We need a small wheeled robot that dances on stage with people, and we're building it ourselves for our human-robot movement experiments. Two a year is plenty. The choreographer has fixed the look. It has an open head that light shines through, at least 180 mm across, with a black fringe at least 90 mm long that flies out when it spins. It wears a bow tie in front and trails a gold cloth train. It will drift into people's legs and costumes, so whatever touches first, straight ahead, should slide along and not snag.

It has to glide at 0.35 m/s or more, reach that within half a second, and spin on the spot at least once a second. With the train on, it should turn inside a 600 mm circle. It must stand up by itself with the power off. The floor is flat vinyl with taped seams up to half a millimetre. Keep it under 1 kg so a dancer can scoop it up one-handed, and it has to fit a travel case 400 x 250 x 320 mm high inside. We drive it by radio from a laptop. If the link drops it must stop on its own, and there should be an off switch you can find by hand. We log how far each wheel has really turned, so that has to be measured. One charge should last two hours of rehearsal.

This is a research budget, so keep it cheap: ordinary parts and no tooling just for this. We'll repair and change it between runs with hand tools, and we'll want to bolt extra sensors on later. We have a normal university workshop with a mill, a lathe, a saw, sheet and laser work, 3D printers and an electronics bench, plus the usual outside suppliers for machining, castings, mouldings and circuit boards.

**Design reasoning**

**What the dance asks of the drive**

I size the drive at the 1 kg limit. Gliding at 0.35 m/s within half a second allows a gentle ramp of 2 m/s². That takes 2 N at the floor, or 1 N a wheel. On a 30 mm wheel radius it is 0.03 N m each.

The hard part is balance. A large head, high up, has to start and stop sharply without the robot tipping.

**Two wheels and a long tail**

Three omni-wheels would add sideways travel, which nobody asked for, and a third motor. Two wheels that balance actively fall over when the power is cut. I choose two driven wheels on one axle and a passive ball behind. Equal speeds drive it straight, and opposite speeds spin it on the spot.

The ball could sit under the chassis, but the train needs something to lie on and the head needs a counterweight. So a tail carries the ball 213 mm behind the axle, with the 96 g drive battery above it. I estimate the centre of mass at 43 mm behind the axle and 91 mm up, to be checked on a balance. The tail then lifts at 9.81 x 43 / 91 = 4.6 m/s², over twice the ramp.

With the battery over the chassis's middle, 174 mm further forward, the centre of mass moves forward by 96 x 174 / 750 = 22 mm. The tail would then lift at about 2.3 m/s², which leaves hardly any margin.

**Wheels and servos**

A gearmotor would need a separate encoder and driver. A continuous-rotation servo with Hall feedback has both in a standard case. At 6 V it gives 140 rpm free and 0.24 N m stalled, and I rate it at a third of that, 0.08 N m. On the ramp it loses about an eighth of its speed, so 0.35 m/s needs a wheel of at least 55 mm. I take 60 mm, which gives 0.44 m/s free and 0.385 m/s under ramp load. The wheels' middles are 107 mm apart, so it spins at 78 rpm free.

The servo's own output bearing carries the overhung wheel, at about 2.9 N standing and up to 7.4 N if the robot tips onto one wheel. The wheel centres on the horn. Two small screws take the torque, and a centre screw holds it on the shaft.

**Three identical decks**

The chassis is three laser-cut plates of 1.9 mm aluminium, 100 x 86 mm, with 25 mm between them. One pattern serves all three levels, and its spare holes and slots take later sensors. Metal also accepts clinch nuts, so the tail bolts on from below with nobody holding a nut. Printed forks between the lower decks hold the servos.

**A tail that clears the floor and holds the ball**

The body leans back 3.4 degrees onto the ball. A straight continuation of the deck's underside would be only 3 mm above the floor at the ball, where the castor and its post need 19 mm. So the tail curves up by 10 degrees, and its belly clears the floor by 5 mm.

The ball normally carries 0.75 x 9.81 x 43 / 213 = 1.5 N. In the worst case, pushed backward, it takes the whole 7.4 N. At the deck's rim, 154 mm away, that is 1.14 N m on a section modulus of about 250 mm³, or 4.6 MPa. PETG printed on edge, with its layers running along the tail, bears about 45 MPa and takes that easily. Stiffness matters more: I estimate 0.8 mm of give per newton with the deck's share, so the body may nod slightly.

**An open head on a thin column**

A solid head would block the light. I use a ring 210 mm across and 52 mm tall, held by two layers of 30 spokes, each 2 mm wide. The layers are 46 mm apart, so they steady the ring at top and bottom. A hollow dome joins them and plugs into the column. Ring and spokes are PETG, so that a knocked spoke bends before it snaps. The dome is printed in nylon powder, which needs no support under its crown.

The column is a 1.6 mm PLA shell, 90 mm across. A push from the front tips the robot at about 4.4 N at the top, which puts 0.83 N m on the column's base. On about 9,000 mm³ of section modulus that is under 0.1 MPa, so handling and printing set the wall.

The fringe is 188 strands of soft 0.8 mm rubber, each 102 mm long, laser-cut as four combs. Once cut, the strands are sprayed with a thin slip coat, as car door seals have; the band above them stays bare for the glue. At 78 rpm the outward pull is about 8.2² x 0.13 = 8.7 m/s², close to gravity. The tips should fly out some 65 mm.

The bow tie's knot holds a free-turning 9 mm steel ball, which is the foremost point straight ahead.

**Two supplies**

The drive pack is two 18650 cells, 7.4 V and 2.6 Ah. Full, it reaches 8.4 V, and the servos accept 8 V at most. A step-down converter therefore feeds them 6.4 V, through a resettable fuse each. A separate 9 V block runs the controller and radio, so a stalled wheel can't pull their supply down. At 0.06 A its 0.55 Ah lasts about nine hours.

The off switch is a two-pole rocker that cuts both supplies. It faces up in the middle of the head, so a straight press goes into the floor.

**Leads**

Servo leads leave at the front, are tied to the front standoff and rise inside the fringe to keyed plugs on the upright servo board. The pack's leads run forward through an in-line connector, which also serves for charging. They are then tied down on the battery cradle and join the servo leads at the front standoff. The off switch's four leads run down inside the column, out through a port in its front and into a five-way plug of their own on the servo board. The grommet in the top deck is left for later sensors' leads.

**Making two a year**

Printing suits the shaped pieces, since two a year pays for no mould. Decks, fringe and train are laser-cut flat. Servos, tyres, castor, standoffs, connectors and screws are bought.

**Assembly and repair**

Servos drop into their forks, and the forks and standoffs go on the bottom deck. Middle deck, cradle, wheels, top deck and foot follow. The tail is built up with its pack and bolted on from below. Column, boards and train come next, then the head with its switch, whose plug goes out through the column's port, and the fringe is glued on last. Later, two screws reached between the strands release the head, once the switch's plug is pulled and pushed back through the port. The 9 V block slides out by hand once its plug is pulled.

**Check against the brief**

- Speed: met, 0.44 m/s free and 0.385 m/s on the ramp, against 0.35.
- Spin: met, 78 rpm free and about 68 under ramp load, against 60.
- Up to speed in half a second: 0.35 / 2 = 0.18 s on the ramp, plus 0.1 s to ease it in; to be tested.
- Turning circle: met, about 500 of 600 mm with the train at rest; the cloth's swing is to be tested.
- Travel case: met, about 340 mm long with the train, 221 over the hanging fringe and 287 high, in 400 x 250 x 320.
- Mass: met at an estimated 750 g of 1 kg, to be weighed.
- Head and fringe: met, 210 mm across (180 asked) and 102 mm long (90 asked). About 60% of the head's plan is open to light. The flight of the fringe is to be tested.
- Stands unpowered: met, with the centre of mass 43 mm behind the axle and the ball 213 mm.
- Seams: the castor's cup clears the floor by about 1.2 mm; how smoothly the 6 mm ball rolls over a seam is to be tested.
- Two hours a charge: about 2.3 by calculation, to be tested. Both servos at rated torque draw about 1 A from 2.6 Ah, less the tenth or so that is left when the controller stops at 7.0 V.
- Wheel logging: met, by the Hall sensor on each output.
- Radio from a laptop: by an RN42 on the controller; its range on stage is to be tested.
- Stop on a lost link: software, to be tested.
- Off switch: met. It stands proud in the middle of the head's top and cuts both supplies. Over the right wheel it would lie about 60 mm in under the fringe, and a hand would have to learn the way. A press to off lands 17 mm behind the axle. At 5 N it tips the robot only if (5 x 17 + 7.4 x 43) / 286 = 1.4 N of it points forward, a slant of about 16 degrees. Whether a slanting press tips the robot is to be tested.
- Sliding contact: not met yet. Straight ahead with the fringe at rest, the ball leads the strands' tips by only about 1 mm, which limp rubber can use up. A shoe passes under the fringe and first meets the 9 V block's leads, about 60 mm ahead of the axle and 29 mm up. They can snag, as can the plug and the other leads behind them, so a smooth guard must cover them all. Off to the side, or when the strands swing, the fringe touches first. Braking at 2 m/s² leans the tips forward by about 102 x 2 / 9.81 = 21 mm, and from a steady glide they first swing up to twice as far, 42 mm, and further when it brakes straight after speeding up. Bare rubber would grip then, so the slip coat lets the strands slide too. They also press lightly: a 0.1 g strand held 42 mm out pushes with about 0.00024 N, so the 27 that meet a leg 100 mm wide push with 27 x 0.00024 = 0.0065 N. Their swing, and whether they catch on costumes, are to be tested; if they do, the ball must stand further forward.
- Later sensors and hand tools: met, though changing the drive pack means lifting the train's tape and cutting two ties, and a servo comes out only once the decks above it are off.
- Cost: not costed; parts, boards and outside printing must be priced before release.

Nothing supports the front. An unramped reversal on a floor that grips lifts the tail. A push of about 1.1 N from behind at the top of the head starts to tip it. It should land on the bottom deck's edge at 28 degrees and fall back, since it balances at about 35. That stays open until pushes and slanting presses are tried; if it fails, the bottom deck needs a skid in front.

design.py (build123d, millimetres) builds the pieces and their assembly, and ends with product, the parts list, where each made piece names the folder of its shop programs. Its other words: bodies: what moves as one, the first standing still; joins: how the copies of a body hold; joints: a tree, each at 0 in the pose drawn; holds_by: the pair that keeps a setting, or hand, or load; rolls: how it runs on the floor; cables: drawn only; order: each copy with the way it comes from, and how far; show: about six seconds of the product at work; slack: loose by nature, but captive; along: threaded on before the wire is fixed; in_place: wound, tied or threaded where it sits; yearly: how many are made in a year; spec: the ratings, loads, sizes and flows of such a product; drives: what moves each axis. Part 1 of 2:

FILE: design.py
"""Two-wheeled dance robot with a fringed head. The axle lies on x = 0, the tail points to +x, the left wheel is at -y."""

import math

from build123d import *


UP = (Align.CENTER, Align.CENTER, Align.MIN)
DOWN = (Align.CENTER, Align.CENTER, Align.MAX)
SIDES = (-1, 1)  # left, right

# Fits and holes
FIT, FREE = 0.2, 0.3  # a side: to push together, and to slide
LEAD_IN = 0.5
M3_CLEAR = 3.4
INSERT_D, INSERT_L, INSERT_HOLE_L = 4.0, 4, 6.5  # M3 heat-set insert
CLINCH_SHANK, CLINCH_BODY = (4.2, 0.9), (6.3, 1.5)  # M3 self-clinching nut
SMALL_CLEAR, SMALL_PILOT = 2.5, 1.8  # for 2.2 tapping screws
BOARD_CLEAR, BOARD_PILOT = 3.2, 2.3  # for M3 in a board, and for 2.9 tapping screws

# Standard hobby servo; z = 0 under its ears
SERVO_L, SERVO_W, SERVO_UP, SERVO_DOWN = 40.4, 20, 10, 26.7
SERVO_OFFSET = 10  # from the output to the middle of the case
SERVO_EARS, SERVO_EAR_T, SERVO_HOLE = 54.5, 2.5, 4.4
SERVO_PITCH = (49.5, 10)
SERVO_COLLAR_D, SERVO_COLLAR_H = 13, 1.6
SERVO_LEAD_Z, SERVO_RELIEF = -22.7, (3, 7, 4)  # the lead's strain relief, proud of the end face
SPLINE_D, SPLINE_TEETH, SPLINE_TOP = 5.9, 25, 15.4
HORN_D, HORN_T, HORN_TOP, HORN_SCREW_R = 20, 3, 16.6, 7
SERVO_Y = 33  # from the middle plane to the ears

# Wheels
WHEEL_D, WHEEL_W = 60, 8
AXLE_Z = WHEEL_D / 2
LEAN = 3.4  # the body leans back about the axle and rests on its tail; heights below are those of the upright body
BODY = Pos(0, 0, AXLE_Z) * Rot(0, LEAN, 0) * Pos(0, 0, -AXLE_Z)
RIM_D, RIM_BORE, RIM_GROOVE = 52, 46, 1
TYRE_BORE = 50  # the tyre is stretched 4% over the rim
TREADS, TREAD_W, TREAD_DEEP = 72, 0.9, 0.4
WHEEL_SPOKES, WHEEL_SPOKE_W, WHEEL_SPOKE_T, WHEEL_SLOT = 5, 6, 4, (9, 2)
HUB_D, HUB_HOLE = 23.5, 3
HUB_WEB, HUB_SEAT, HUB_PILOT = 2.4, 3.4, 1  # under the horn's screws and under the centre screw

# Decks; their cut-outs are placed from the deck's middle
CENTRE_X = SERVO_OFFSET  # decks, column and head stand over the servos' middle
DECK_D, DECK_W, DECK_T = 100, 86, 1.9
DECK_GAP, CLEARANCE = 25, 15.5
DECK_Z = [CLEARANCE + k * (DECK_T + DECK_GAP) for k in range(3)]
DECK_TOP = [z + DECK_T for z in DECK_Z]
POST_R, POST_ANGLES = 46.5, (0, 45, 135, 180, 225, 315)
POSTS = {a: (POST_R * math.cos(math.radians(a)), POST_R * math.sin(math.radians(a))) for a in POST_ANGLES}
INNER_POST = (-40, 0)
RIM_SLOT_R, RIM_SLOT_W, RIM_SLOT_FROM, RIM_SLOT_ARC = 45, 3.6, 8, 26
DECK_BORE = 14  # takes the grommet
DECK_WINDOW, DECK_WINDOW_X = (12, 24), 31
DECK_CROSS, DECK_CROSS_AT = (16, 5.5), (-14, 15)
DECK_SLOTS = [(-22.5, 0, 19), (-32, 10, 14), (-32, -10, 14), (17, 0, 10), (13, 10, 10), (13, -10, 10), (0, 38.5, 12), (0, -38.5, 12)]  # x, y, length
DECK_SPARE_HOLES = [(40, 0), (0, 15), (0, -15), *[(x, y) for x in (-12.5, 12.5) for y in (-33, 33)]]
DECK_SLOT_W = 3.4
STANDOFF_AF = 5.5

# Servo bracket
BRACKET_L, BRACKET_DEEP = 59.4, 14.6
BRACKET_WINDOW = (SERVO_L + 2 * FREE, SERVO_W + 2 * FREE)
BRACKET_SCREW = (25, 22.5)  # from the deck's middle
BRACKET_TAB = (5.6, 2.6, 1.6)  # at both ends of each post, into the decks

# 9 V block and its cradle: the largest IEC 6LR61; the smallest is 24.5 x 15.5
BLOCK_W, BLOCK_D, BLOCK_L = 26.5, 17.5, 46.2
BLOCK_SNAP_PITCH, BLOCK_SNAP_H, BLOCK_CLIP = 12.7, 2.3, (26, 13, 5.5)
BLOCK_AT, BLOCK_SKEW = (0, -6), 20  # its foot on the middle deck; it lies askew to pass the front standoff
CRADLE_WALL, CRADLE_L, CRADLE_EAR_D, CRADLE_EAR_T = 1.6, 31, 9, 2.4
CRADLE_STOP_H = 4  # low, so that a finger reaches the block's foot
CURB_W, CURB_H, CURB_PLAY = 12, 1, 0.4  # under the snap clip
FOAM_FROM, FOAM_BASE, FOAM_FACE, FOAM_H, FOAM_W = 8, 34, 24, 9, 20  # the pad over the block, from the block's foot
SADDLE_AT, SADDLE_L, SADDLE_H = (18, 12), 6, 15.6  # post for the drive leads' tie
CRADLE_SCREWS = [(-BRACKET_SCREW[0], BRACKET_SCREW[1]), BRACKET_SCREW, (BRACKET_SCREW[0], -BRACKET_SCREW[1])]

# Tail
TAIL_X, TAIL_W, TAIL_T = 28, 50, 3
TAIL_ROOT, TAIL_R, TAIL_RISE, TAIL_END = 34, 480, 10, 78  # flat length, radius and angle of the curve, straight end
CROWN_H, CROWN_TO, CROWN_RUN = 3.5, 5, 8  # the arched back, from the deck's rim to the plate
KEEL_W, KEEL_H, KEEL_TO, KEEL_RUN = 36, 3, 28, 24  # the belly, from the root to under the plate
TAIL_TONGUE_W = 16
TAIL_BOLT, TAIL_BOLT_SEAT = (34, 17), 3.6  # from the deck's middle, and from the deck down to the heads
TAIL_PLATE_L, TAIL_PLATE_W, TAIL_PLATE_T = 68, 58, 3.2
TAIL_PLATE_SCREWS = [(-8, -12), (8, 12)]
TAIL_PLATE_S = TAIL_END - TAIL_PLATE_L / 2
SEAT_X = TAIL_ROOT + TAIL_R * math.sin(math.radians(TAIL_RISE))
SEAT_Z = TAIL_R * (1 - math.cos(math.radians(TAIL_RISE)))
TAIL_SEAT = Location((SEAT_X, 0, SEAT_Z), (0, -TAIL_RISE, 0))  # where the straight end begins, on its upper face
TAIL = BODY * Pos(TAIL_X, 0, CLEARANCE)
CASTER_POST_L, CASTER_D, CASTER_BALL, CASTER_DROP, CASTER_STEM = 8, 8, 6, 8, 5
CASTER_S = (CASTER_BALL / 2 - (TAIL * TAIL_SEAT * Pos(0, 0, -TAIL_T - CASTER_POST_L - CASTER_DROP)).position.Z) / math.sin(math.radians(TAIL_RISE - LEAN))  # where its ball meets the floor

# Drive pack of two 18650 cells side by side, in a pocket of the tail plate under the train
PACK_L, PACK_W, PACK_H, PACK_X = 68, 37, 19, -2  # its middle is given from the plate's
POCKET_WALL, POCKET_H, LINER_T = 1.7, 5, 1
PACK_TIE_PITCH, TIE_GROOVE = 32, (3.2, 1.4)
TIE_RAMP = 30  # degrees, at both ends of each groove

# Foot and column
WALL, FOOT_H = 1.6, 25
FOOT_WALL, FOOT_FLANGE, FOOT_BORE, FOOT_SPIGOT = 2, 2.4, 76, 10
NOTCH_W = 7
PORT, PORT_AT = 12.4, (-3, 11.5)  # open port in the left flat
SWITCH_PORT, SWITCH_PORT_AT = (8, 15), (-8, 89)  # in the column's front, over the boards: passes the plug of the switch's leads
COLUMN_D, COLUMN_H = 90, 136
COLUMN_Z = DECK_TOP[2] + FOOT_H
COLUMN_SCREW_Z, COLUMN_SCREW_ANGLES = 6, (0, 120, 240)

# Rocker switch 21 x 15, and its push-on receptacles
SWITCH_L = 21  # rim length, in front of the panel
SWITCH_W = 15  # rim width
SWITCH_RIM = 2  # rim thickness
SWITCH_CUT_L = 19.2  # cut-out length
SWITCH_CUT_W = 13  # cut-out width
SWITCH_PANEL_MIN = 0.8  # thinnest panel
SWITCH_PANEL_MAX = 2.5  # thickest panel
SWITCH_DEPTH = 12.5  # body depth behind the panel's front, without the tabs
SWITCH_TILT = 10  # tilt of the rocker to either side
SWITCH_TAB_W = 4.8  # width of the push-on tabs
SWITCH_TAB_L = 7.5  # length of the tabs
SWITCH_TABS = [[7, -3.6], [0, -3.6], [7, 3.6], [0, 3.6]]  # tabs' places, x and y; one pole on each side
RECEPTACLE, BARREL_D, BARREL_L, BARREL_DROP = (3.4, 7, 10), 3, 8, 7.6  # flag type: the lead leaves sideways

# Head
HEAD_Z = COLUMN_Z + COLUMN_H  # underside of the lower spokes
RING_D, RING_H, RING_SKIRT = 210, 52, 2
SPOKES, SPOKE, SPOKE_PHASE = 30, 2, 3
DOME_R, DOME_CROWN = 49, 3
DOME_H = RING_H - RING_SKIRT - SPOKE
DOME_FLOOR, SPIGOT_L, SPIGOT_WALL = 4, 13, 2  # the dome's spigot goes through the grid into the column
HEAD_SCREW_DROP, HEAD_BOSS_D, HEAD_BOSS_L = 8, 8, 6  # in the column's side flats, under the grid
BOSS_D = 30  # the upper spokes' middle, which holds the off switch
LEDGE, HOOP_W, KEY_W = 1.3, 1.8, 6  # the hoop of the lower spokes, under a ledge in the ring
HOOP_R = RING_D / 2 - WALL - FREE
FRINGES, STRANDS, STRAND_W, STRAND_L, FLARE = 4, 47, 1.1, 102, 2.5  # all strands hang alike
BAND_H, FRINGE_T, FRINGE_SEAM, GLUE_GAP = 6.5, 0.8, 0.3, 0.03  # the seam in degrees
BAND_RISE = 2.5  # from the underside of the lower spokes to the top of the band
FRINGE_R = RING_D / 2 + GLUE_GAP
BOW_W, BOW_H, BOW_WAIST, BOW_T, BOW_DROP = 40, 30, 15, 3.4, 17
LAND_W, LAND_T, LAND_SEAT, LAND_PROUD = 20, 2.4, 1.6, 0.2  # flat seat of the bow tie
KNOT_D, KNOT_H, KNOT_NOSE_D, KNOT_SCREW_Y = 20, 9.2, 10, 6.8
RIM_BALL, RIM_BALL_Z, KNOT_MOUTH = 9, 6.8, 8
KNOT_POCKET_R, KNOT_PILOT_L = RIM_BALL / 2 + FREE, 5.1

# Boards: X runs to the robot's left, Y up, Z forward
PCB_T, PIN_PITCH, PIN, PIN_GRIP, PIN_HOLE = 1.6, 2.54, 0.64, 0.6, 1.0
BOARD_W, BOARD_H, BOARD_CORNER = 53.3, 68.6, 2  # the size of an Arduino Uno
BOARD_Z = COLUMN_Z + 0.5
BOARD_HOLES = [(-16, 63.5), (16, 63.5), (-22, 5), (7, 5)]
TRAY_T, TRAY_POST_D, TRAY_POST_H, TRAY_WINDOW, TRAY_SCREWS_Y = 2, 8, 3.6, (12, 40), (20, 50)
TRAY_BOSS_R, TRAY_BOSS_H = 3.2, 6  # in the column, for the tray's screws
JACK_AT, JACK_AXIS, JACK_FRONT, JACK_DEEP = (19, 11.9), 6.5, 13.7, 9.5  # 5.5 x 2.1 barrel socket
JACK_TABS = [(0, 0, 0), (0, -6, 0), (4.7, -3, 90)]
PLUG_BARREL, PLUG_GRIP, PLUG_RELIEF = (5.5, 11), (9.5, 22), (6, 13)
STACK_PINS, STACK_X, STACK_Y, SOCKET_H, BAR_H = 10, 24.1, 44, 5, 2.5
SHIELD_FROM, SHIELD_H = 20, 57
KK_BASE, KK_PLUG_H, KK_HOLE = 3.2, 12.7, 1.19  # Molex KK 254
SERVO_HEADERS = [(12, 66), (3, 66)]
SUPPLY_HEADER, SWITCH_HEADER = (-7, 35), (-8, 64)
SERVO_PINS, SUPPLY_PINS, SWITCH_PINS = 4, 2, 5  # the switch's middle pin stays free, between the two supplies
LINK_AT, LINK_SLOPE, LINK_L = (57, 12, 53), 28, 20  # in-line battery connector
WIRE_D, LEAD_D = 1.2, 1.4
FUSE_SIZE, FUSE_GAP, LEADS_Y = (16, 3.4, 11), 4, (10.7, 13.3)  # the pack's red and black lead, and the fuse in the red one
SLEEVE_AT, SLEEVE_SLOPE, SLEEVE_L, SLEEVE_WALL = (77.5, 12, 40), 24, 5, 0.8  # binds the two leads
GROMMET_D, GROMMET_BORE, GROMMET_LIP = 18, 10, 2
TIE_LOOP, TIE_R, TIE_W, TIE_T, TIE_HEAD, TIE_Z = (12, 6.4), 1.5, 2.5, 1, (5, 3.6, 4.7), 62

# Train: a flat cloth, x from the collar to the tip and y to the robot's right
PAD, PAD_T, PAD_Z = 25, 2, 172  # mounting tape on the column's flats
TRAIN_T = 0.5
TRAIN_OUTLINE = [(-14, -68, 2), (12, -76, 40), (60, -68, 40), (105, -40, 0), (177, -51, 60), (294, -26, 2),
                 (285, 63, 2), (186, 52, 60), (112, 25, 0), (67, 59, 60), (25, 99, 10), (-1, 95, 2)]  # x, y, radius
# How it hangs: each fold runs between two points, and turns the cloth on its right by an angle, over a radius
TRAIN_FOLDS = [
    ((115, -50), (125, 50), 50, 22), ((132, -50), (154, 50), 25, 25), ((183, -50), (161, 50), -12, 30), ((194, -50), (192, 50), 29, 25),  # from the column onto the pack
    ((203, -50), (294, -12), -22, 14), ((294, 33), (226, 50), 14, 14),  # the edges beside the pack
    ((0, -19), (100, -44), -34, 14), ((0, -46), (100, -58), -36, 14),  # the collar's left wing
    ((100, 29), (0, 16), -43, 12), ((100, 39), (0, 46), -33, 12), ((100, 46), (0, 69), -36, 12),  # and its right one
]
TRAIN_PLACE = Pos(56, -11, 189) * Rot(0, 0, -20) * Rot(0, 83, 0) * Rot(0, 0, 12)  # behind the column


def facing(origin, z_dir, x_dir=None):
    return Plane(origin, x_dir=x_dir, z_dir=z_dir).location


def radial(angle, radius, z):
    """A place on a circle about the z axis that faces outward."""
    return Rot(0, 0, angle) * facing((radius, 0, z), (1, 0, 0), (0, 1, 0))


def pin_row(count):
    return [(k - (count - 1) / 2) * PIN_PITCH for k in range(count)]


def deck_outline(inset=0.0):
    with BuildSketch() as outline:
        Circle(DECK_D / 2 - inset)
        Rectangle(DECK_D, DECK_W - 2 * inset, mode=Mode.INTERSECT)
    return outline.sketch


def notches(angles, grow=0.0):
    """The ways of the driver to the foot's screws."""
    with BuildSketch() as ways:
        with Locations(*[Rot(0, 0, a) * Pos(POST_R + NOTCH_W / 2, 0) for a in angles]):
            SlotCenterToCenter(NOTCH_W, NOTCH_W + 2 * grow)
    return ways.sketch


def column_outline(inset=0.0):
    """Round, with flats at the front and both sides, and four flutes over the foot's notches."""
    flutes = notches((45, 135, 225, 315), inset)
    with BuildSketch() as outline:
        Circle(COLUMN_D / 2 - inset)
        with Locations((inset - DECK_W / 2, 0)):
            Rectangle(COLUMN_D, DECK_W - 2 * inset, align=(Align.MIN, Align.CENTER), mode=Mode.INTERSECT)
        add(flutes, mode=Mode.SUBTRACT)
    return outline.sketch


# ---------------------------------------------------------------- chassis


def make_deck():
    outline = deck_outline()
    tab_l, tab_w, _ = BRACKET_TAB
    with BuildPart() as deck:
        with BuildSketch():
            add(outline)
            Circle(DECK_BORE / 2, mode=Mode.SUBTRACT)
            for start in (RIM_SLOT_FROM, 180 - RIM_SLOT_FROM - RIM_SLOT_ARC, 180 + RIM_SLOT_FROM, -RIM_SLOT_FROM - RIM_SLOT_ARC):
                with BuildLine(mode=Mode.PRIVATE) as middle:
                    CenterArc((0, 0), RIM_SLOT_R, start, RIM_SLOT_ARC)
                SlotArc(middle.edge(), RIM_SLOT_W, mode=Mode.SUBTRACT)
            with Locations((DECK_WINDOW_X, 0)):
                RectangleRounded(*DECK_WINDOW, 1, mode=Mode.SUBTRACT)
            with Locations(*[(DECK_CROSS_AT[0], s * DECK_CROSS_AT[1]) for s in SIDES]):
                for turn in (0, 90):
                    RectangleRounded(*DECK_CROSS, 1, rotation=turn, mode=Mode.SUBTRACT)
            for x, y, length in DECK_SLOTS:
                with Locations((x, y)):
                    SlotOverall(length, DECK_SLOT_W, mode=Mode.SUBTRACT)
            with GridLocations(2 * BRACKET_SCREW[0], 2 * SERVO_Y - tab_w, 2, 2):
                RectangleRounded(tab_l + 2 * FREE, tab_w + 2 * FREE, 0.4, mode=Mode.SUBTRACT)
            with Locations(*POSTS.values(), INNER_POST, *DECK_SPARE_HOLES):
                Circle(M3_CLEAR / 2, mode=Mode.SUBTRACT)
            with Locations(*[(TAIL_BOLT[0], s * TAIL_BOLT[1]) for s in SIDES]):
                Circle(CLINCH_SHANK[0] / 2, mode=Mode.SUBTRACT)
            with GridLocations(2 * BRACKET_SCREW[0], 2 * BRACKET_SCREW[1], 2, 2):
                Circle(M3_CLEAR / 2, mode=Mode.SUBTRACT)
        extrude(amount=DECK_T)
    return deck.part


BRACKET_Y = (DECK_TOP[0] - AXLE_Z, DECK_Z[1] - AXLE_Z)  # its lower and upper face, from the axle
BRACKET_EAR_HOLES = [Pos(i * SERVO_PITCH[0] / 2, j * SERVO_PITCH[1] / 2) for i in SIDES for j in SIDES]
BRACKET_DECK_HOLES = [facing((i * BRACKET_SCREW[0], y, BRACKET_SCREW[1] - SERVO_Y), (0, j, 0)) for j, y in zip(SIDES, BRACKET_Y) for i in SIDES]


def make_servo_bracket():
    """A fork between the lower decks; the servo drops in from above, clear of its lead. Its ears bear on z = 0, y is up."""
    tab_l, tab_w, tab_h = BRACKET_TAB
    half, floor, top = BRACKET_WINDOW[0] / 2, -BRACKET_WINDOW[1] / 2, BRACKET_Y[1]
    with BuildPart() as bracket:
        with Locations((0, sum(BRACKET_Y) / 2, 0)):
            Box(BRACKET_L, DECK_GAP, BRACKET_DEEP, align=DOWN)
            with GridLocations(2 * BRACKET_SCREW[0], 1, 2, 1):
                Box(tab_l, DECK_GAP + 2 * tab_h, tab_w, align=DOWN)
        ends = bracket.edges().filter_by(Axis.Z).group_by(Axis.Y)
        chamfer(ends[0] + ends[-1], LEAD_IN)
        with BuildSketch():
            Polygon((0, floor), (half, floor), (half, top - LEAD_IN), (half + LEAD_IN, top), (0, top), align=None)
            mirror(about=Plane.YZ)
        extrude(amount=-BRACKET_DEEP, mode=Mode.SUBTRACT)
        with Locations(*BRACKET_EAR_HOLES, *BRACKET_DECK_HOLES):
            Cylinder(INSERT_D / 2, INSERT_HOLE_L, align=DOWN, mode=Mode.SUBTRACT)
    return bracket.part


def make_wheel():
    """Five slotted spokes; the hub pilots on the servo's horn at z = 0."""
    rim, middle = RIM_D / 2, WHEEL_W / 2
    with BuildPart() as wheel:
        with BuildSketch(Plane.XZ):
            Polygon((RIM_BORE / 2, 0), (rim - LEAD_IN, 0), (rim, LEAD_IN), (rim, middle - 2), (rim - RIM_GROOVE, middle - 0.8), (rim - RIM_GROOVE, middle + 0.8),
                    (rim, middle + 2), (rim, WHEEL_W - LEAD_IN), (rim - LEAD_IN, WHEEL_W), (RIM_BORE / 2, WHEEL_W), align=None)
        revolve(axis=Axis.Z)
        with BuildSketch(Plane.XY.offset(WHEEL_W)):
            with PolarLocations((HUB_D + RIM_BORE) / 4, WHEEL_SPOKES, start_angle=90):
                Rectangle((RIM_BORE - HUB_D) / 2 + 2, WHEEL_SPOKE_W)
                SlotOverall(*WHEEL_SLOT, mode=Mode.SUBTRACT)
        extrude(amount=-WHEEL_SPOKE_T)
        with BuildSketch(Plane.XZ):
            pilot = HORN_D / 2 + FIT
            Polygon((0, 0), (pilot, 0), (pilot, 0.3 - HUB_PILOT), (pilot + 0.3, -HUB_PILOT), (HUB_D / 2, -HUB_PILOT), (HUB_D / 2, WHEEL_W), (0, WHEEL_W), align=None)
        revolve(axis=Axis.Z)
        with Locations((0, 0, WHEEL_W)):
            CounterBoreHole(M3_CLEAR / 2, 3.1, WHEEL_W - HUB_SEAT)
            with PolarLocations(HORN_SCREW_R, 2):
                CounterBoreHole(SMALL_CLEAR / 2, 2.4, WHEEL_W - HUB_WEB)
            for start in (60, 120):
                with PolarLocations(HORN_SCREW_R, 2, start_angle=start):
                    Hole(HUB_HOLE / 2)
    return wheel.part


BLOCK_PLACE = Pos(*BLOCK_AT, CRADLE_WALL + BLOCK_D / 2) * Rot(0, 0, BLOCK_SKEW) * facing((0, 0, 0), (-1, 0, 0), (0, -1, 0))  # on the middle deck


def make_battery_cradle():
    """The 9 V block slides in from the front, over a ramped curb and up to a low stop; a finger on its foot pushes a spent one out."""
    inner, curb = BLOCK_W / 2 + FREE, BLOCK_L + CURB_PLAY
    outer, ramp = inner + CRADLE_WALL, 2 * CURB_H
    bar = TIE_LOOP[1] - LEAD_D
    base = BLOCK_PLACE * Pos(0, -BLOCK_D / 2 - CRADLE_WALL, 0)
    with BuildPart() as cradle:
        with Locations(base):
            Box(2 * outer, CRADLE_WALL, CRADLE_L, align=(Align.CENTER, Align.MIN, Align.MIN))
            Box(2 * outer, CRADLE_WALL + CRADLE_STOP_H, CRADLE_WALL, align=(Align.CENTER, Align.MIN, Align.MAX))
        with BuildSketch(Plane(base * Plane.XZ.location)):  # the walls, with a lead-in at the mouth
            Polygon((inner, 0), (outer, 0), (outer, CRADLE_L), (inner + LEAD_IN, CRADLE_L), (inner, CRADLE_L - ramp), align=None)
            mirror(about=Plane.YZ)
        extrude(amount=-CRADLE_WALL - BLOCK_D)
        with BuildSketch(Plane(base * Plane.YZ.location)):  # the tongue with the curb
            Polygon((0, 0), (CRADLE_WALL, 0), (CRADLE_WALL, curb), (CRADLE_WALL + CURB_H, curb + CURB_H), (CRADLE_WALL + CURB_H, curb + ramp), (CRADLE_WALL, curb + 2 * ramp),
                    (0, curb + 2 * ramp), align=None)
        extrude(amount=CURB_W / 2, both=True)
        with BuildSketch(Plane.YZ.offset(SADDLE_AT[0])):
            with Locations((SADDLE_AT[1], 0)):
                Rectangle(TIE_LOOP[0], SADDLE_H - bar - 2 * TIE_T, align=(Align.CENTER, Align.MIN))
            with Locations((SADDLE_AT[1], SADDLE_H)):
                RectangleRounded(TIE_LOOP[0], bar, TIE_R, align=(Align.CENTER, Align.MAX))
        extrude(amount=SADDLE_L / 2 + 1, both=True)
        with Locations(*[(SADDLE_AT[0] + s * SADDLE_L / 2, SADDLE_AT[1]) for s in SIDES]):
            Box(2, TIE_LOOP[0], SADDLE_H - TIE_R, align=UP)  # the cheeks on each side of the tie's slot
        with BuildSketch():
            for screw in CRADLE_SCREWS:
                SlotCenterPoint((Vector(screw) + Vector(BLOCK_AT)) / 2, screw, CRADLE_EAR_D)
        extrude(amount=CRADLE_WALL)
        with Locations(*CRADLE_SCREWS):
            Cylinder(CRADLE_EAR_D / 2 - 0.5, CRADLE_EAR_T, align=UP)
            Hole(M3_CLEAR / 2)
    return cradle.part


def make_battery_pad():
    """Foam under the top deck that presses the block behind the curb; y is down. The largest block squeezes it by 3.1, the smallest by 1.1."""
    with BuildPart() as pad:
        with BuildSketch():
            Polygon((0, 0), (FOAM_BASE, 0), (FOAM_BASE, FOAM_H / 3), (FOAM_FACE, FOAM_H), (0, FOAM_H), align=None)
        extrude(amount=FOAM_W)
    return pad.part


# ---------------------------------------------------------------- tail


def make_tail():
    """A blade that curves upward, deep where it bends most and flat at its end; its root lies under the bottom deck at z = 0."""
    half, corner, deck = TAIL_W / 2, (TAIL_W - TAIL_TONGUE_W) / 2, CENTRE_X - TAIL_X
    depth, rim = TAIL_T + KEEL_H, DECK_D / 2 + FREE
    with BuildPart() as tail:
        with BuildSketch(Plane.YZ):
            with BuildLine():
                Polyline((-half, 0), (-half, -TAIL_T), (-KEEL_W / 2, -depth), (KEEL_W / 2, -depth), (half, -TAIL_T), (half, 0))
                ThreePointArc((half, 0), (0, CROWN_H), (-half, 0))
            make_face()
        with BuildLine(Plane.XZ):
            root = Line((0, 0), (TAIL_ROOT, 0))
            curve = JernArc(root @ 1, (1, 0), TAIL_R, TAIL_RISE)
            PolarLine(curve @ 1, TAIL_END, TAIL_RISE)
        sweep()
        with Locations((deck, 0)):  # the seat of the deck
            Cone(rim, rim + CROWN_RUN, CROWN_H + 1, align=UP, mode=Mode.SUBTRACT)
        with BuildSketch(Plane(TAIL_SEAT * Plane.XZ.location)):  # the seats of the plate and of its nuts
            Polygon((CROWN_TO, 0), (TAIL_END + 1, 0), (TAIL_END + 1, CROWN_H + 1), (CROWN_TO - CROWN_RUN, CROWN_H + 1), align=None)
            Polygon((KEEL_TO, -TAIL_T), (KEEL_TO - KEEL_RUN, -depth - 1), (TAIL_END + 1, -depth - 1), (TAIL_END + 1, -TAIL_T), align=None)
        extrude(amount=TAIL_W, both=True, mode=Mode.SUBTRACT)
        fillet(tail.faces().sort_by(Axis.X)[-1].edges().filter_by(Axis.Y), 1)
        with BuildSketch():
            Polygon((0, TAIL_TONGUE_W / 2), (corner, half), (0, half), align=None)
            mirror(about=Plane.XZ)
        extrude(amount=-depth, mode=Mode.SUBTRACT)
        with Locations(*[facing((deck + TAIL_BOLT[0], s * TAIL_BOLT[1], -depth), (0, 0, -1)) for s in SIDES]):
            CounterBoreHole(M3_CLEAR / 2, 3.2, depth - TAIL_BOLT_SEAT)
        with Locations(TAIL_SEAT * Pos(CASTER_S, 0), *[TAIL_SEAT * Pos(TAIL_PLATE_S + x, y) for x, y in TAIL_PLATE_SCREWS]):
            Hole(M3_CLEAR / 2)
    return tail.part


def make_tail_plate():
    """The pack lies in a pocket, under two ties that pass beneath its floor."""
    length, width = PACK_L + 2 * FREE, PACK_W + 2 * FREE
    groove_w, groove_h = TIE_GROOVE
    ties = [PACK_X + s * PACK_TIE_PITCH / 2 for s in SIDES]
    side, run = width / 2 + POCKET_WALL, TAIL_PLATE_T / math.tan(math.radians(TIE_RAMP))
    with BuildPart() as plate:
        with BuildSketch():
            RectangleRounded(TAIL_PLATE_L, TAIL_PLATE_W, 1.5)
        extrude(amount=TAIL_PLATE_T)
        with Locations((PACK_X, 0)):
            Box(length + 2 * POCKET_WALL, width + 2 * POCKET_WALL, TAIL_PLATE_T + POCKET_H, align=UP)
            with Locations((0, 0, TAIL_PLATE_T)):
                Box(length, width, POCKET_H, align=UP, mode=Mode.SUBTRACT)
        chamfer(plate.faces().sort_by(Axis.Z)[-1].inner_wires()[0].edges(), LEAD_IN)
        with Locations(*[(x, 0) for x in ties]):
            Box(groove_w, PACK_W, groove_h, align=UP, mode=Mode.SUBTRACT)
            with GridLocations(1, PACK_W + FREE + POCKET_WALL, 1, 2):
                Box(groove_w, FREE + POCKET_WALL, TAIL_PLATE_T + POCKET_H, align=UP, mode=Mode.SUBTRACT)
        with BuildSketch(*[Plane.YZ.offset(x) for x in ties]):  # ramps lead each tie in and out once the tail closes its groove
            Polygon((side, 0), (side + run, TAIL_PLATE_T), (side, TAIL_PLATE_T), align=None)
            mirror(about=Plane.YZ)
        extrude(amount=groove_w / 2, both=True, mode=Mode.SUBTRACT)
        with Locations(*[(x, y, TAIL_PLATE_T) for x, y in TAIL_PLATE_SCREWS]):
            CounterSinkHole(M3_CLEAR / 2, 3.36, counter_sink_angle=90)
        with Locations((CASTER_S - TAIL_PLATE_S, 0)):
            Hole(3.6)  # round the caster's nut
    return plate.part


def make_pack_liner():
    """Rubber between the pack and the screws in the pocket's floor."""
    with BuildPart() as liner:
        with BuildSketch():
            RectangleRounded(PACK_L, PACK_W - 2 * FREE, 2)
        extrude(amount=LINER_T)
    return liner.part


# ---------------------------------------------------------------- body

PORT_PLACE = facing((PORT_AT[0], -DECK_W / 2, PORT_AT[1]), (0, -1, 0), (1, 0, 0))  # on the foot


def make_foot():
    outline, spigot, ways = deck_outline(), column_outline(WALL + FIT), notches(POST_ANGLES)
    inside, bosses = deck_outline(FOOT_WALL), notches(POST_ANGLES, FOOT_WALL)
    wide, bore, ceiling = DECK_D / 2, FOOT_BORE / 2, FOOT_H - FOOT_WALL
    with BuildPart() as room:  # its ceiling slopes at 45 degrees
        with BuildSketch(Plane.XY.offset(FOOT_FLANGE)):
            add(inside)
            add(bosses, mode=Mode.SUBTRACT)
        extrude(amount=FOOT_H)
        with BuildSketch(Plane.XZ):
            Polygon((0, 0), (wide, 0), (wide, ceiling - wide + bore), (bore, ceiling), (0, ceiling), align=None)
        revolve(axis=Axis.Z, mode=Mode.INTERSECT)
    with BuildPart() as foot:
        extrude(outline, amount=FOOT_H)
        extrude(spigot, amount=FOOT_H + FOOT_SPIGOT)
        chamfer(foot.faces().sort_by(Axis.Z)[-1].edges(), LEAD_IN)
        add(room.part, mode=Mode.SUBTRACT)
        Hole(bore)
        extrude(Pos(0, 0, FOOT_FLANGE) * ways, amount=FOOT_H - FOOT_FLANGE, mode=Mode.SUBTRACT)
        with Locations(*POSTS.values()):
            Cylinder(M3_CLEAR / 2, FOOT_FLANGE, align=UP, mode=Mode.SUBTRACT)
        with Locations(PORT_PLACE):
            Box(PORT, PORT, 3 * FOOT_WALL, align=DOWN, mode=Mode.SUBTRACT)
        with Locations(*[radial(a, COLUMN_D / 2, FOOT_H + COLUMN_SCREW_Z) for a in COLUMN_SCREW_ANGLES]):
            Cylinder(SMALL_PILOT / 2, 10, align=DOWN, mode=Mode.SUBTRACT)
    return foot.part


TRAY_PLACE = facing((-DECK_W / 2, 0, BOARD_Z - COLUMN_Z), (-1, 0, 0), (0, -1, 0))  # on the column


def head_screws(inset=0.0):
    """In both side flats, from the column's top."""
    return [radial(90 * s, DECK_W / 2 - inset, -HEAD_SCREW_DROP) for s in SIDES]


def make_column():
    outline, inside = column_outline(), column_outline(WALL)
    with BuildPart() as column:
        extrude(outline, amount=COLUMN_H)
        extrude(inside, amount=COLUMN_H, mode=Mode.SUBTRACT)
        with Locations(*[Pos(0, 0, COLUMN_H) * place for place in head_screws()]):
            Cylinder(M3_CLEAR / 2, 2 * WALL, align=DOWN, mode=Mode.SUBTRACT)
        with Locations(*[TRAY_PLACE * Pos(0, y, -WALL) for y in TRAY_SCREWS_Y]):
            Cone(TRAY_BOSS_R, TRAY_BOSS_R + TRAY_BOSS_H, TRAY_BOSS_H, align=DOWN)
            Cylinder(BOARD_PILOT / 2, 2 * TRAY_BOSS_H, mode=Mode.SUBTRACT)
        with Locations(*[radial(a, COLUMN_D / 2, COLUMN_SCREW_Z) for a in COLUMN_SCREW_ANGLES]):
            Cylinder(SMALL_CLEAR / 2, 2 * WALL, align=DOWN, mode=Mode.SUBTRACT)
        with Locations(TRAY_PLACE * Pos(*SWITCH_PORT_AT)):
            Box(*SWITCH_PORT, 3 * WALL, mode=Mode.SUBTRACT)
    return column.part


def make_board_tray():
    with BuildPart() as tray:
        with BuildSketch():
            with Locations((0, BOARD_H / 2)):
                RectangleRounded(BOARD_W, BOARD_H, BOARD_CORNER)
                with GridLocations(BOARD_W / 2, 1, 2, 1):
                    RectangleRounded(*TRAY_WINDOW, 3, mode=Mode.SUBTRACT)
            with Locations(*[(0, y) for y in TRAY_SCREWS_Y]):
                Circle(BOARD_CLEAR / 2, mode=Mode.SUBTRACT)
        extrude(amount=TRAY_T)
        with Locations(*BOARD_HOLES):
            Cylinder(TRAY_POST_D / 2, TRAY_T + TRAY_POST_H, align=UP)
            Hole(INSERT_D / 2)
    return tray.part


def make_controller_board():
    with BuildPart() as board:
        with BuildSketch():
            RectangleRounded(BOARD_W, BOARD_H, BOARD_CORNER, align=(Align.CENTER, Align.MIN))
            with Locations(*BOARD_HOLES):
                Circle(BOARD_CLEAR / 2, mode=Mode.SUBTRACT)
            with Locations(*[(s * STACK_X, STACK_Y + y) for s in SIDES for y in pin_row(STACK_PINS)]):
                Circle(PIN_HOLE / 2, mode=Mode.SUBTRACT)
            with Locations(*[Pos(*JACK_AT) * Pos(x, y) * Rot(0, 0, a) for x, y, a in JACK_TABS]):
                SlotOverall(3, 1, mode=Mode.SUBTRACT)
        extrude(amount=PCB_T)
    return board.part


def make_servo_board():
    """It shares the controller's origin."""
    with BuildPart() as board:
        with BuildSketch():
            with Locations((0, SHIELD_FROM)):
                RectangleRounded(BOARD_W, SHIELD_H, BOARD_CORNER, align=(Align.CENTER, Align.MIN))
            with Locations(*[(s * STACK_X, STACK_Y + y) for s in SIDES for y in pin_row(STACK_PINS)]):
                Circle(PIN_HOLE / 2, mode=Mode.SUBTRACT)
            for places, pins in ((SERVO_HEADERS, SERVO_PINS), ([SUPPLY_HEADER], SUPPLY_PINS), ([SWITCH_HEADER], SWITCH_PINS)):
                with Locations(*[(x, y + along) for x, y in places for along in pin_row(pins)]):
                    Circle(KK_HOLE / 2, mode=Mode.SUBTRACT)
        extrude(amount=PCB_T)
    return board.part


def train_blank():
    """The cloth as it is cut."""
    with BuildSketch() as blank:
        Polygon(*[(x, y) for x, y, _ in TRAIN_OUTLINE], align=None)
        for x, y, radius in TRAIN_OUTLINE:
            if radius:
                fillet(blank.vertices().sort_by_distance((x, y, 0))[0], radius)
    return blank.face()


def make_train():
    """The flat cloth as it hangs: flat panels, joined by a soft bend at each fold."""
    panels = [(train_blank(), Location())]  # each stretch of the blank, and where it comes to lie
    with BuildPart() as train:
        for start, end, angle, radius in TRAIN_FOLDS:
            middle, width = (Vector(start) + Vector(end)) / 2, math.radians(abs(angle)) * (radius + TRAIN_T / 2)
            across = (Vector(end) - Vector(start)).cross(Vector(0, 0, 1)).normalized()
            edge = facing(middle - across * width / 2, (0, 0, 1), across)  # where the bend begins
            axis = Pos(0, 0, TRAIN_T / 2 + math.copysign(radius + TRAIN_T / 2, angle))
            cloth, place = panels.pop(next(k for k, (face, _) in enumerate(panels) if face.is_inside(middle)))
            sections = []
            for share in (0, 0.25, 0.5, 0.75, 1):
                turned = place * edge * axis * Rot(0, -share * angle, 0) * Pos(-share * width, 0) * axis.inverse() * edge.inverse()
                cut = Plane(edge * Plane.YZ.offset(share * width).location)
                sections.append(turned * Face.extrude(cloth.intersect(cut).edge(), (0, 0, TRAIN_T)))
            loft(sections)
            panels += [(cloth.split(cut.offset(-width), Keep.BOTTOM), place), (cloth.split(cut, Keep.TOP), turned)]
        for cloth, place in panels:
            add(place * Solid.extrude(cloth, (0, 0, TRAIN_T)))
    return train.part


# ---------------------------------------------------------------- head


def make_grid():
    """The lower spokes, between a hub that lies on the column and a hoop that is keyed to the ring."""
    socket = column_outline(WALL)
    with BuildPart() as grid:
        with BuildSketch():
            Circle(HOOP_R)
            Circle(HOOP_R - HOOP_W, mode=Mode.SUBTRACT)
            Circle(DOME_R)
            add(socket, mode=Mode.SUBTRACT)
            with PolarLocations(DOME_R - WALL, SPOKES, start_angle=SPOKE_PHASE):
                Rectangle(HOOP_R - HOOP_W / 2 - DOME_R + WALL, SPOKE, align=(Align.MIN, Align.CENTER))
            with Locations((RING_D / 2 - FIT, 0)):
                Rectangle(WALL + HOOP_W / 2, KEY_W, align=(Align.MAX, Align.CENTER))
        extrude(amount=SPOKE)
        chamfer(min(grid.faces().sort_by(Axis.Z)[-1].inner_wires(), key=lambda wire: wire.center(CenterOf.MASS).length).edges(), LEAD_IN)
    return grid.part


def make_dome():
    """It stands on the grid's hub, with its centre at z = 0; its spigot holds the head on the column, and its flats set the bow tie forward."""
    spigot, bore = column_outline(WALL + FIT), column_outline(WALL + FIT + SPIGOT_WALL)
    floor = SPOKE + DOME_FLOOR
    with BuildPart() as dome:
        Sphere(DOME_R)
        with Locations((0, 0, SPOKE)):
            Cylinder(DOME_R + 1, DOME_H - SPOKE, align=UP, mode=Mode.INTERSECT)
        with BuildPart(mode=Mode.SUBTRACT):
            Sphere(DOME_R - WALL)
            with Locations((0, 0, floor)):
                Cylinder(DOME_R, DOME_H - DOME_CROWN - floor, align=UP, mode=Mode.INTERSECT)
        extrude(Pos(0, 0, SPOKE) * spigot, amount=-SPOKE - SPIGOT_L)
        chamfer(dome.faces().sort_by(Axis.Z)[0].edges(), LEAD_IN)
        extrude(Pos(0, 0, floor) * bore, amount=-floor - SPIGOT_L, mode=Mode.SUBTRACT)
        with Locations(*head_screws(WALL + FIT)):
            Cylinder(HEAD_BOSS_D / 2, HEAD_BOSS_L, align=DOWN)
            Cylinder(INSERT_D / 2, HEAD_BOSS_L, align=DOWN, mode=Mode.SUBTRACT)
        with Locations((0, 0, DOME_H)):  # a flat seat under the ring's middle, open for the switch
            Cylinder(BOSS_D / 2, DOME_CROWN - 1, align=DOWN)
            Box(SWITCH_L, SWITCH_CUT_W + 2 * FREE, 3 * DOME_CROWN, mode=Mode.SUBTRACT)
    return dome.part


BOW_PLACE = facing((-RING_D / 2 - LAND_PROUD, 0, RING_H - BOW_DROP), (-1, 0, 0), (0, -1, 0))  # on the ring


def make_head_ring():
    """The rim with the upper spokes; its ledge rests on the grid's hoop, whose key it takes behind the fringe's band."""
    outer, inner, seat = RING_D / 2, RING_D / 2 - WALL, RING_SKIRT + SPOKE
    with BuildPart() as ring:
        with BuildSketch(Plane.XZ):
            Polygon((outer, 0), (outer, RING_H), (inner, RING_H), (inner, seat + 0.6 + LEDGE), (inner - LEDGE, seat + 0.6), (inner - LEDGE, seat), (inner, seat),
                    (inner, LEAD_IN), (inner + LEAD_IN, 0), align=None)
        revolve(axis=Axis.Z)
        with BuildSketch(Plane.XY.offset(RING_H)):
            Circle(BOSS_D / 2)
            with PolarLocations(BOSS_D / 2 - 1, SPOKES, start_angle=SPOKE_PHASE):
                Rectangle((RING_D - BOSS_D) / 2, SPOKE, align=(Align.MIN, Align.CENTER))
        extrude(amount=-SPOKE)
        with Locations((0, 0, RING_H)):
            Box(SWITCH_CUT_L + FIT, SWITCH_CUT_W + FIT, 3 * SPOKE, mode=Mode.SUBTRACT)
        with Locations(BOW_PLACE):
            Box(LAND_W, 2 * BOW_DROP, LAND_T, align=DOWN)
            with GridLocations(2 * KNOT_SCREW_Y, 1, 2, 1):
                Cylinder(SMALL_CLEAR / 2, LAND_T, align=DOWN, mode=Mode.SUBTRACT)
                with Locations((0, 0, -LAND_SEAT)):
                    Cylinder(2.4, LAND_T, align=DOWN, mode=Mode.SUBTRACT)
        half = KEY_W / 2 + FREE
        with BuildSketch(Plane.YZ):
            Polygon((-half - LEAD_IN, 0), (half + LEAD_IN, 0), (half, LEAD_IN), (half, seat), (-half, seat), (-half, LEAD_IN), align=None)
        extrude(amount=RING_D, mode=Mode.SUBTRACT)
    return ring.part


FRINGE_ARC = 360 / FRINGES - FRINGE_SEAM
STRAND_STEP = 360 / FRINGES / STRANDS


def fringe_gap(down):
    """The room between two strands, so far down from the top of the band."""
    return math.radians(STRAND_STEP) * (FRINGE_R + FRINGE_T / 2 + down * math.sin(math.radians(FLARE))) - STRAND_W


def make_fringe():
    """A limp comb of soft rubber, as it hangs with its band glued round the ring; the top of the band is z = 0, and it starts on +x."""
    slant, length = Pos(FRINGE_R, 0, 0) * Rot(0, -FLARE, 0), BAND_H + STRAND_L
    root, tip = fringe_gap(BAND_H) / 2, fringe_gap(length + 1) / 2
    with BuildPart() as gap:
        with BuildSketch(Plane(slant * Plane.YZ.location)):
            with BuildLine():
                sides = Polyline((-root, -BAND_H - root), (-tip, -length - 1), (tip, -length - 1), (root, -BAND_H - root))
                ThreePointArc(sides @ 0, (0, -BAND_H), sides @ 1)
            make_face()
        extrude(amount=2 * FRINGE_T, both=True)
    with BuildPart() as fringe:
        with BuildSketch(Plane(Rot(0, 0, FRINGE_SEAM / 2) * slant * Plane.XZ.location)):
            Rectangle(FRINGE_T, length, align=(Align.MIN, Align.MAX))
        revolve(axis=Axis.Z, revolution_arc=FRINGE_ARC)
        with Locations(*[Rot(0, 0, k * STRAND_STEP) for k in range(STRANDS + 1)]):
            add(gap.part, mode=Mode.SUBTRACT)
    return fringe.part


def make_bow_tie():
    with BuildPart() as bow:
        with BuildSketch() as outline:
            Polygon((0, -BOW_WAIST / 2), (BOW_W / 2, -BOW_H / 2), (BOW_W / 2, BOW_H / 2), (0, BOW_WAIST / 2), align=None)
            mirror(about=Plane.YZ)
            tips = outline.vertices().group_by(Axis.X)
            fillet(tips[0] + tips[-1], 1)
            Circle(KNOT_D / 2)
            with GridLocations(2 * KNOT_SCREW_Y, 1, 2, 1):
                Circle(SMALL_CLEAR / 2, mode=Mode.SUBTRACT)
        extrude(amount=BOW_T)
        Cylinder(KNOT_POCKET_R - FIT, BOW_T + RIM_BALL_Z - KNOT_POCKET_R, align=UP)  # pilots the knot and backs the ball
        chamfer(bow.faces().sort_by(Axis.Z)[-1].edges(), LEAD_IN)
    return bow.part


def make_knot():
    """The housing of the rim ball, which goes in from behind."""
    pocket = KNOT_POCKET_R
    with BuildPart() as knot:
        with BuildSketch(Plane.XZ):
            with BuildLine():
                Polyline((KNOT_NOSE_D / 2, KNOT_H), (KNOT_MOUTH / 2, KNOT_H), (pocket, RIM_BALL_Z + 1.2), (pocket, 0.3), (pocket + 0.3, 0), (KNOT_D / 2, 0))
                TangentArc((KNOT_D / 2, 0), (KNOT_NOSE_D / 2, KNOT_H), tangent=(0, 1))
            make_face()
        revolve(axis=Axis.Z)
        with GridLocations(2 * KNOT_SCREW_Y, 1, 2, 1):
            Cylinder(SMALL_PILOT / 2, KNOT_PILOT_L, align=UP, mode=Mode.SUBTRACT)
    return knot.part


# ---------------------------------------------------------------- bought units


def make_servo_case():
    with BuildPart() as case:
        with BuildSketch(Plane.XY.offset(-SERVO_DOWN)):
            with Locations((-SERVO_OFFSET, 0)):
                RectangleRounded(SERVO_L, SERVO_W, 1)
        extrude(amount=SERVO_DOWN + SERVO_UP)
        with BuildSketch(Plane.XY.offset(-3), Plane.XY.offset(-19)):  # seams between lid, middle and floor
            with Locations((-SERVO_OFFSET, 0)):
                Rectangle(SERVO_L + 1, SERVO_W + 1)
                RectangleRounded(SERVO_L - 0.5, SERVO_W - 0.5, 0.8, mode=Mode.SUBTRACT)
        extrude(amount=0.3, mode=Mode.SUBTRACT)
        with BuildSketch():
            with Locations((-SERVO_OFFSET, 0)):
                RectangleRounded(SERVO_EARS, SERVO_W, 1.6)
                with GridLocations(*SERVO_PITCH, 2, 2):
                    Circle(SERVO_HOLE / 2, mode=Mode.SUBTRACT)
        extrude(amount=SERVO_EAR_T)
        with BuildSketch(Plane.XY.offset(SERVO_UP)):
            Circle(SERVO_COLLAR_D / 2)
            with Locations((-8, 0)):
                Circle(5)
        extrude(amount=SERVO_COLLAR_H)
        with Locations((0, 0, SERVO_UP + SERVO_COLLAR_H)):
            Hole(SPLINE_D / 2 + 0.03, 6)
        with Locations((SERVO_L / 2 - SERVO_OFFSET, 0, SERVO_LEAD_Z)):
            Box(*SERVO_RELIEF, align=(Align.MIN, Align.CENTER, Align.CENTER))
    return case.part


def spline(grow=0.0):
    with BuildSketch() as teeth:
        radii = [SPLINE_D / 2 + grow - 0.3 * (k % 2) for k in range(2 * SPLINE_TEETH)]
        Polygon(*[Vector(r, 0).rotate(Axis.Z, k * 180 / SPLINE_TEETH) for k, r in enumerate(radii)], align=None)
    return teeth.sketch


def make_servo_output():
    collar, teeth = SERVO_UP + SERVO_COLLAR_H, spline()
    with BuildPart() as output:
        with Locations((0, 0, collar)):
            Cylinder(SPLINE_D / 2, 5.9, align=DOWN)
        extrude(Pos(0, 0, collar) * teeth, amount=SPLINE_TOP - collar)
        with Locations((0, 0, SPLINE_TOP)):
            Hole(1.5, 6)
    return output.part


def make_servo_horn():
    socket = spline(0.02)
    with BuildPart() as horn:
        with Locations((0, 0, HORN_TOP)):
            Cylinder(HORN_D / 2, HORN_T, align=DOWN)
            Cylinder(SPLINE_D / 2 + 1.3, HORN_T + 1.5, align=DOWN)
            Hole(1.6)
            with PolarLocations(HORN_SCREW_R, 2):
                Hole(SMALL_PILOT / 2)
        extrude(Pos(0, 0, SPLINE_TOP) * socket, amount=-HORN_T - 1, mode=Mode.SUBTRACT)
    return horn.part

def make_tyre():
    bore, tread, middle = TYRE_BORE / 2, WHEEL_D / 2, WHEEL_W / 2
    with BuildPart() as tyre:
        with BuildSketch(Plane.XZ) as section:
            Polygon((bore, 0), (tread, 0), (tread, WHEEL_W), (bore, WHEEL_W), (bore, middle + 2), (bore - RIM_GROOVE, middle + 0.8), (bore - RIM_GROOVE, middle - 0.8), (bore, middle - 2), align=None)
            chamfer(section.vertices().group_by(Axis.X)[-1], 0.8)
        revolve(axis=Axis.Z)
        with PolarLocations(tread, TREADS, start_angle=180 / TREADS):
            Box(2 * TREAD_DEEP, TREAD_W, WHEEL_W, align=UP, mode=Mode.SUBTRACT)
    return tyre.part


def make_caster_cup():
    with BuildPart() as cup:
        Cylinder(CASTER_D / 2, CASTER_DROP + CASTER_BALL / 4, align=DOWN)
        chamfer(cup.edges().filter_by(GeomType.CIRCLE), 1)
        Cylinder(1.5, CASTER_STEM, align=UP)
        with Locations((0, 0, -CASTER_DROP)):
            Sphere(CASTER_BALL / 2 + 0.04, mode=Mode.SUBTRACT)
    return cup.part


def make_ball(d):
    with BuildPart() as ball:
        Sphere(d / 2)
    return ball.part


def block_terminals():
    with BuildSketch() as terminals:
        with Locations((BLOCK_SNAP_PITCH / 2, 0)):
            Circle(2.9)  # plus
        with Locations((-BLOCK_SNAP_PITCH / 2, 0)):
            RegularPolygon(4.3, 6)  # minus
    return Pos(0, 0, BLOCK_L) * terminals.sketch


def make_block_battery():
    terminals = block_terminals()
    with BuildPart() as battery:
        with BuildSketch():
            RectangleRounded(BLOCK_W, BLOCK_D, 2.2)
        extrude(amount=BLOCK_L)
        chamfer(battery.edges().group_by(Axis.Z)[0] + battery.edges().group_by(Axis.Z)[-1], 0.5)
        extrude(terminals, amount=BLOCK_SNAP_H)
    return battery.part


def make_block_clip():
    length, width, height = BLOCK_CLIP
    terminals = block_terminals()
    with BuildPart() as clip:
        with BuildSketch(Plane.XY.offset(BLOCK_L + 0.5)):
            SlotOverall(length, width)
        extrude(amount=height - 0.5)
        fillet(clip.edges().group_by(Axis.Z)[-1], 1)
        extrude(terminals, amount=BLOCK_SNAP_H, mode=Mode.SUBTRACT)
    return clip.part


def make_drive_pack():
    """Two cells and their protection board in a shrink sleeve; it lies on z = 0."""
    with BuildPart() as pack:
        with BuildSketch(Plane.YZ):
            SlotOverall(PACK_W, PACK_H, align=(Align.CENTER, Align.MIN))
        extrude(amount=PACK_L / 2, both=True)
        fillet(pack.faces().filter_by(Axis.X).edges(), 1)
    return pack.part


def make_pack_tie():
    """Drawn closed round the pack and the plate's floor, with its tail cut off; the pack lies on z = 0."""
    under = LINER_T + TAIL_PLATE_T - TIE_GROOVE[1]
    with BuildPart() as tie:
        with BuildSketch(Plane.YZ):
            for grow, mode in ((TIE_T, Mode.ADD), (0, Mode.SUBTRACT)):
                with Locations((0, PACK_H / 2)):
                    SlotOverall(PACK_W + 2 * grow, PACK_H + 2 * grow, mode=mode)
                    Rectangle(PACK_W + 2 * grow, PACK_H / 2 + under + grow, align=(Align.CENTER, Align.MAX), mode=mode)
        extrude(amount=TIE_W / 2, both=True)
        with Locations(Location((0, PACK_W / 2, PACK_H / 2), (0, 90, 0))):
            Box(*TIE_HEAD, align=(Align.CENTER, Align.MIN, Align.CENTER))
    return tie.part


def make_switch_housing():
    with BuildPart() as housing:
        with Locations((0, 0, SWITCH_RIM / 2)):
            Box(SWITCH_L, SWITCH_W, SWITCH_RIM)
        fillet(housing.edges().filter_by(Axis.Z), 1)
        chamfer(housing.faces().sort_by(Axis.Z)[-1].edges(), 0.5)
        with Locations((0, 0, -SWITCH_DEPTH / 2)):
            Box(SWITCH_CUT_L - 0.3, SWITCH_CUT_W - 0.3, SWITCH_DEPTH)
        with BuildSketch(Plane.XZ):  # snap wedges at both ends; their slopes take every panel thickness
            end = SWITCH_CUT_L / 2 - 0.2
            Polygon((end, -SWITCH_PANEL_MIN), (end + 0.75, -SWITCH_PANEL_MAX - 0.4), (end, -SWITCH_DEPTH * 0.65), align=None)
            mirror(about=Plane.YZ)
        extrude(amount=SWITCH_CUT_W * 0.22, both=True)
        with Locations((0, 0, -2.5 - SWITCH_L / 10)):  # well for the rocker
            Box(SWITCH_CUT_L - 2.3, SWITCH_CUT_W - 1.7, SWITCH_L, align=(Align.CENTER, Align.CENTER, Align.MIN), mode=Mode.SUBTRACT)
        with Locations(Location((0, 0, SWITCH_RIM / 2), (90, 0, 0))):
            Cylinder(0.65, SWITCH_CUT_W - 0.8, mode=Mode.SUBTRACT)  # the rocker's pivots snap in here
        with Locations(*[(x, y, -SWITCH_DEPTH - SWITCH_TAB_L / 2) for x, y in SWITCH_TABS]):
            Box(0.8, SWITCH_TAB_W, SWITCH_TAB_L)
        with Locations(*[Location((x, y, -SWITCH_DEPTH - SWITCH_TAB_L * 0.6), (0, 90, 0)) for x, y in SWITCH_TABS]):
            Cylinder(SWITCH_TAB_W / 7, 2, mode=Mode.SUBTRACT)
    return housing.part


def make_switch_rocker():
    r, slope = SWITCH_CUT_L / 2 - 1.3, math.tan(math.radians(SWITCH_TILT))
    top = SWITCH_RIM / 2 + 0.3  # height of the V's bottom above the pivot
    with BuildPart() as level:
        with BuildSketch(Plane.XZ):
            Circle(r)
            Polygon((0, top), (r, top + r * slope), (r, -2), (-r, -2), (-r, top + r * slope), align=None, mode=Mode.INTERSECT)
        extrude(amount=SWITCH_CUT_W / 2 - 1, both=True)
        with Locations(Location((0, 0, 0), (90, 0, 0))):
            Cylinder(0.6, SWITCH_CUT_W - 0.9)
        with BuildSketch(Plane(Location((0.55 * r, 0, top + 0.55 * r * slope), (0, -SWITCH_TILT, 0)))):
            Rectangle(r * 0.4, 0.6)  # I: on
        extrude(amount=-0.2, mode=Mode.SUBTRACT)
        with BuildSketch(Plane(Location((-0.55 * r, 0, top + 0.55 * r * slope), (0, SWITCH_TILT, 0)))):
            Circle(r * 0.2)  # O: off
            Circle(r * 0.2 - 0.5, mode=Mode.SUBTRACT)
        extrude(amount=-0.2, mode=Mode.SUBTRACT)
    with BuildPart() as rocker:
        with Locations(Location((0, 0, SWITCH_RIM / 2), (0, -SWITCH_TILT, 0))):
            add(level.part)
    return rocker.part


def make_receptacle():
    with BuildPart() as receptacle:
        Box(*RECEPTACLE, align=DOWN)
        fillet(receptacle.edges().filter_by(Axis.Z), 1)
        with Locations(facing((0, 0, -BARREL_DROP), (0, -1, 0))):
            Cylinder(BARREL_D / 2, BARREL_L, align=UP)
        Box(0.76, SWITCH_TAB_W, SWITCH_TAB_L, align=DOWN, mode=Mode.SUBTRACT)
    return receptacle.part


def make_fuse():
    with BuildPart() as fuse:
        Box(*FUSE_SIZE)
        fillet(fuse.edges(), 1.2)
    return fuse.part


def make_lead_sleeve():
    width = LEADS_Y[1] - LEADS_Y[0] + LEAD_D
    with BuildPart() as sleeve:
        with BuildSketch(Plane.YZ):
            SlotOverall(width + 2 * SLEEVE_WALL, LEAD_D + 2 * SLEEVE_WALL)
            SlotOverall(width, LEAD_D, mode=Mode.SUBTRACT)
        extrude(amount=SLEEVE_L / 2, both=True)
    return sleeve.part


def make_grommet():
    """The deck sits in its groove, from z = 0 down."""
    with BuildPart() as grommet:
        with Locations((0, 0, GROMMET_LIP / 2), (0, 0, -DECK_T - GROMMET_LIP / 2)):
            Cylinder(GROMMET_D / 2, GROMMET_LIP)
        fillet(grommet.edges().filter_by(GeomType.CIRCLE), 0.8)
        Cylinder(DECK_BORE / 2, DECK_T, align=DOWN)
        Hole(GROMMET_BORE / 2)
    return grommet.part


def make_tie():
    """Drawn closed, with its tail cut off."""
    with BuildPart() as tie:
        with BuildSketch():
            RectangleRounded(TIE_LOOP[0] + 2 * TIE_T, TIE_LOOP[1] + 2 * TIE_T, TIE_R + TIE_T)
            RectangleRounded(*TIE_LOOP, TIE_R, mode=Mode.SUBTRACT)
        extrude(amount=TIE_W / 2, both=True)
        with Locations((0, TIE_LOOP[1] / 2)):
            Box(*TIE_HEAD, align=(Align.CENTER, Align.MIN, Align.CENTER))
    return tie.part


def make_jack_body():
    with BuildPart() as jack:
        with Locations(facing((0, -JACK_FRONT, JACK_AXIS), (0, 1, 0), (1, 0, 0))):
            with Locations((0, JACK_AXIS)):
                Box(9, 11, 3.5, align=(Align.CENTER, Align.MAX, Align.MIN))
                Box(9, JACK_AXIS, 14.5, align=(Align.CENTER, Align.MAX, Align.MIN))
            Cylinder(4.05, 14.5, align=UP)
            Cylinder(3.2, JACK_DEEP, align=UP, mode=Mode.SUBTRACT)
    return jack.part


def make_jack_metal():
    with BuildPart() as metal:
        with Locations(facing((0, JACK_DEEP - JACK_FRONT, JACK_AXIS), (0, -1, 0))):
            Cylinder(1.05, JACK_DEEP - 1, align=UP)
        with Locations(*[Pos(x, y) * Rot(0, 0, a) for x, y, a in JACK_TABS]):
            Box(2.4, 0.5, 3.5, align=DOWN)
    return metal.part


def make_plug_barrel():
    with BuildPart() as barrel:
        Cylinder(PLUG_BARREL[0] / 2, PLUG_BARREL[1], align=UP)
        chamfer(barrel.edges().sort_by(Axis.Z)[-1], LEAD_IN)
        with Locations((0, 0, PLUG_BARREL[1])):
            Hole(1.05, JACK_DEEP)
    return barrel.part


def make_plug_grip():
    with BuildPart() as grip:
        Cylinder(PLUG_GRIP[0] / 2, PLUG_GRIP[1], align=DOWN)
        chamfer(grip.edges().sort_by(Axis.Z)[0], 1.6)
        fillet(grip.edges().sort_by(Axis.Z)[-1], 1)
        with Locations((0, 0, -PLUG_GRIP[1])):
            Cylinder(PLUG_RELIEF[0] / 2 - 0.5, PLUG_RELIEF[1], align=DOWN)
            with Locations(*[(0, 0, -k * PLUG_RELIEF[1] / 5 - 0.8) for k in range(5)]):
                Cylinder(PLUG_RELIEF[0] / 2, PLUG_RELIEF[1] / 5 - 0.8, align=DOWN)
    return grip.part


def make_stack_socket():
    with BuildPart() as socket:
        Box(2.5, STACK_PINS * PIN_PITCH, SOCKET_H, align=UP)
        with GridLocations(1, PIN_PITCH, 1, STACK_PINS):
            Box(PIN, PIN, 3, align=DOWN)
            with Locations((0, 0, SOCKET_H)):
                Box(PIN_GRIP, PIN_GRIP, SOCKET_H - 0.6, align=DOWN, mode=Mode.SUBTRACT)
    return socket.part


def make_stack_header():
    with BuildPart() as header:
        Box(2.5, STACK_PINS * PIN_PITCH, BAR_H, align=DOWN)
        with Locations(*[(0, y, 3) for y in pin_row(STACK_PINS)]):
            Box(PIN, PIN, 3 + BAR_H + SOCKET_H - 1, align=DOWN)
    return header.part


def make_keyed_header(pins):
    with BuildPart() as header:
        Box(5.8, pins * PIN_PITCH, KK_BASE, align=UP)
        with Locations((2.45, 0)):
            Box(0.9, (pins - 1) * PIN_PITCH, 11.7, align=UP)  # the friction wall, between the plug's two ribs
        with Locations(*[(0, y, -3.4) for y in pin_row(pins)]):
            Box(PIN, PIN, 14, align=UP)
    return header.part
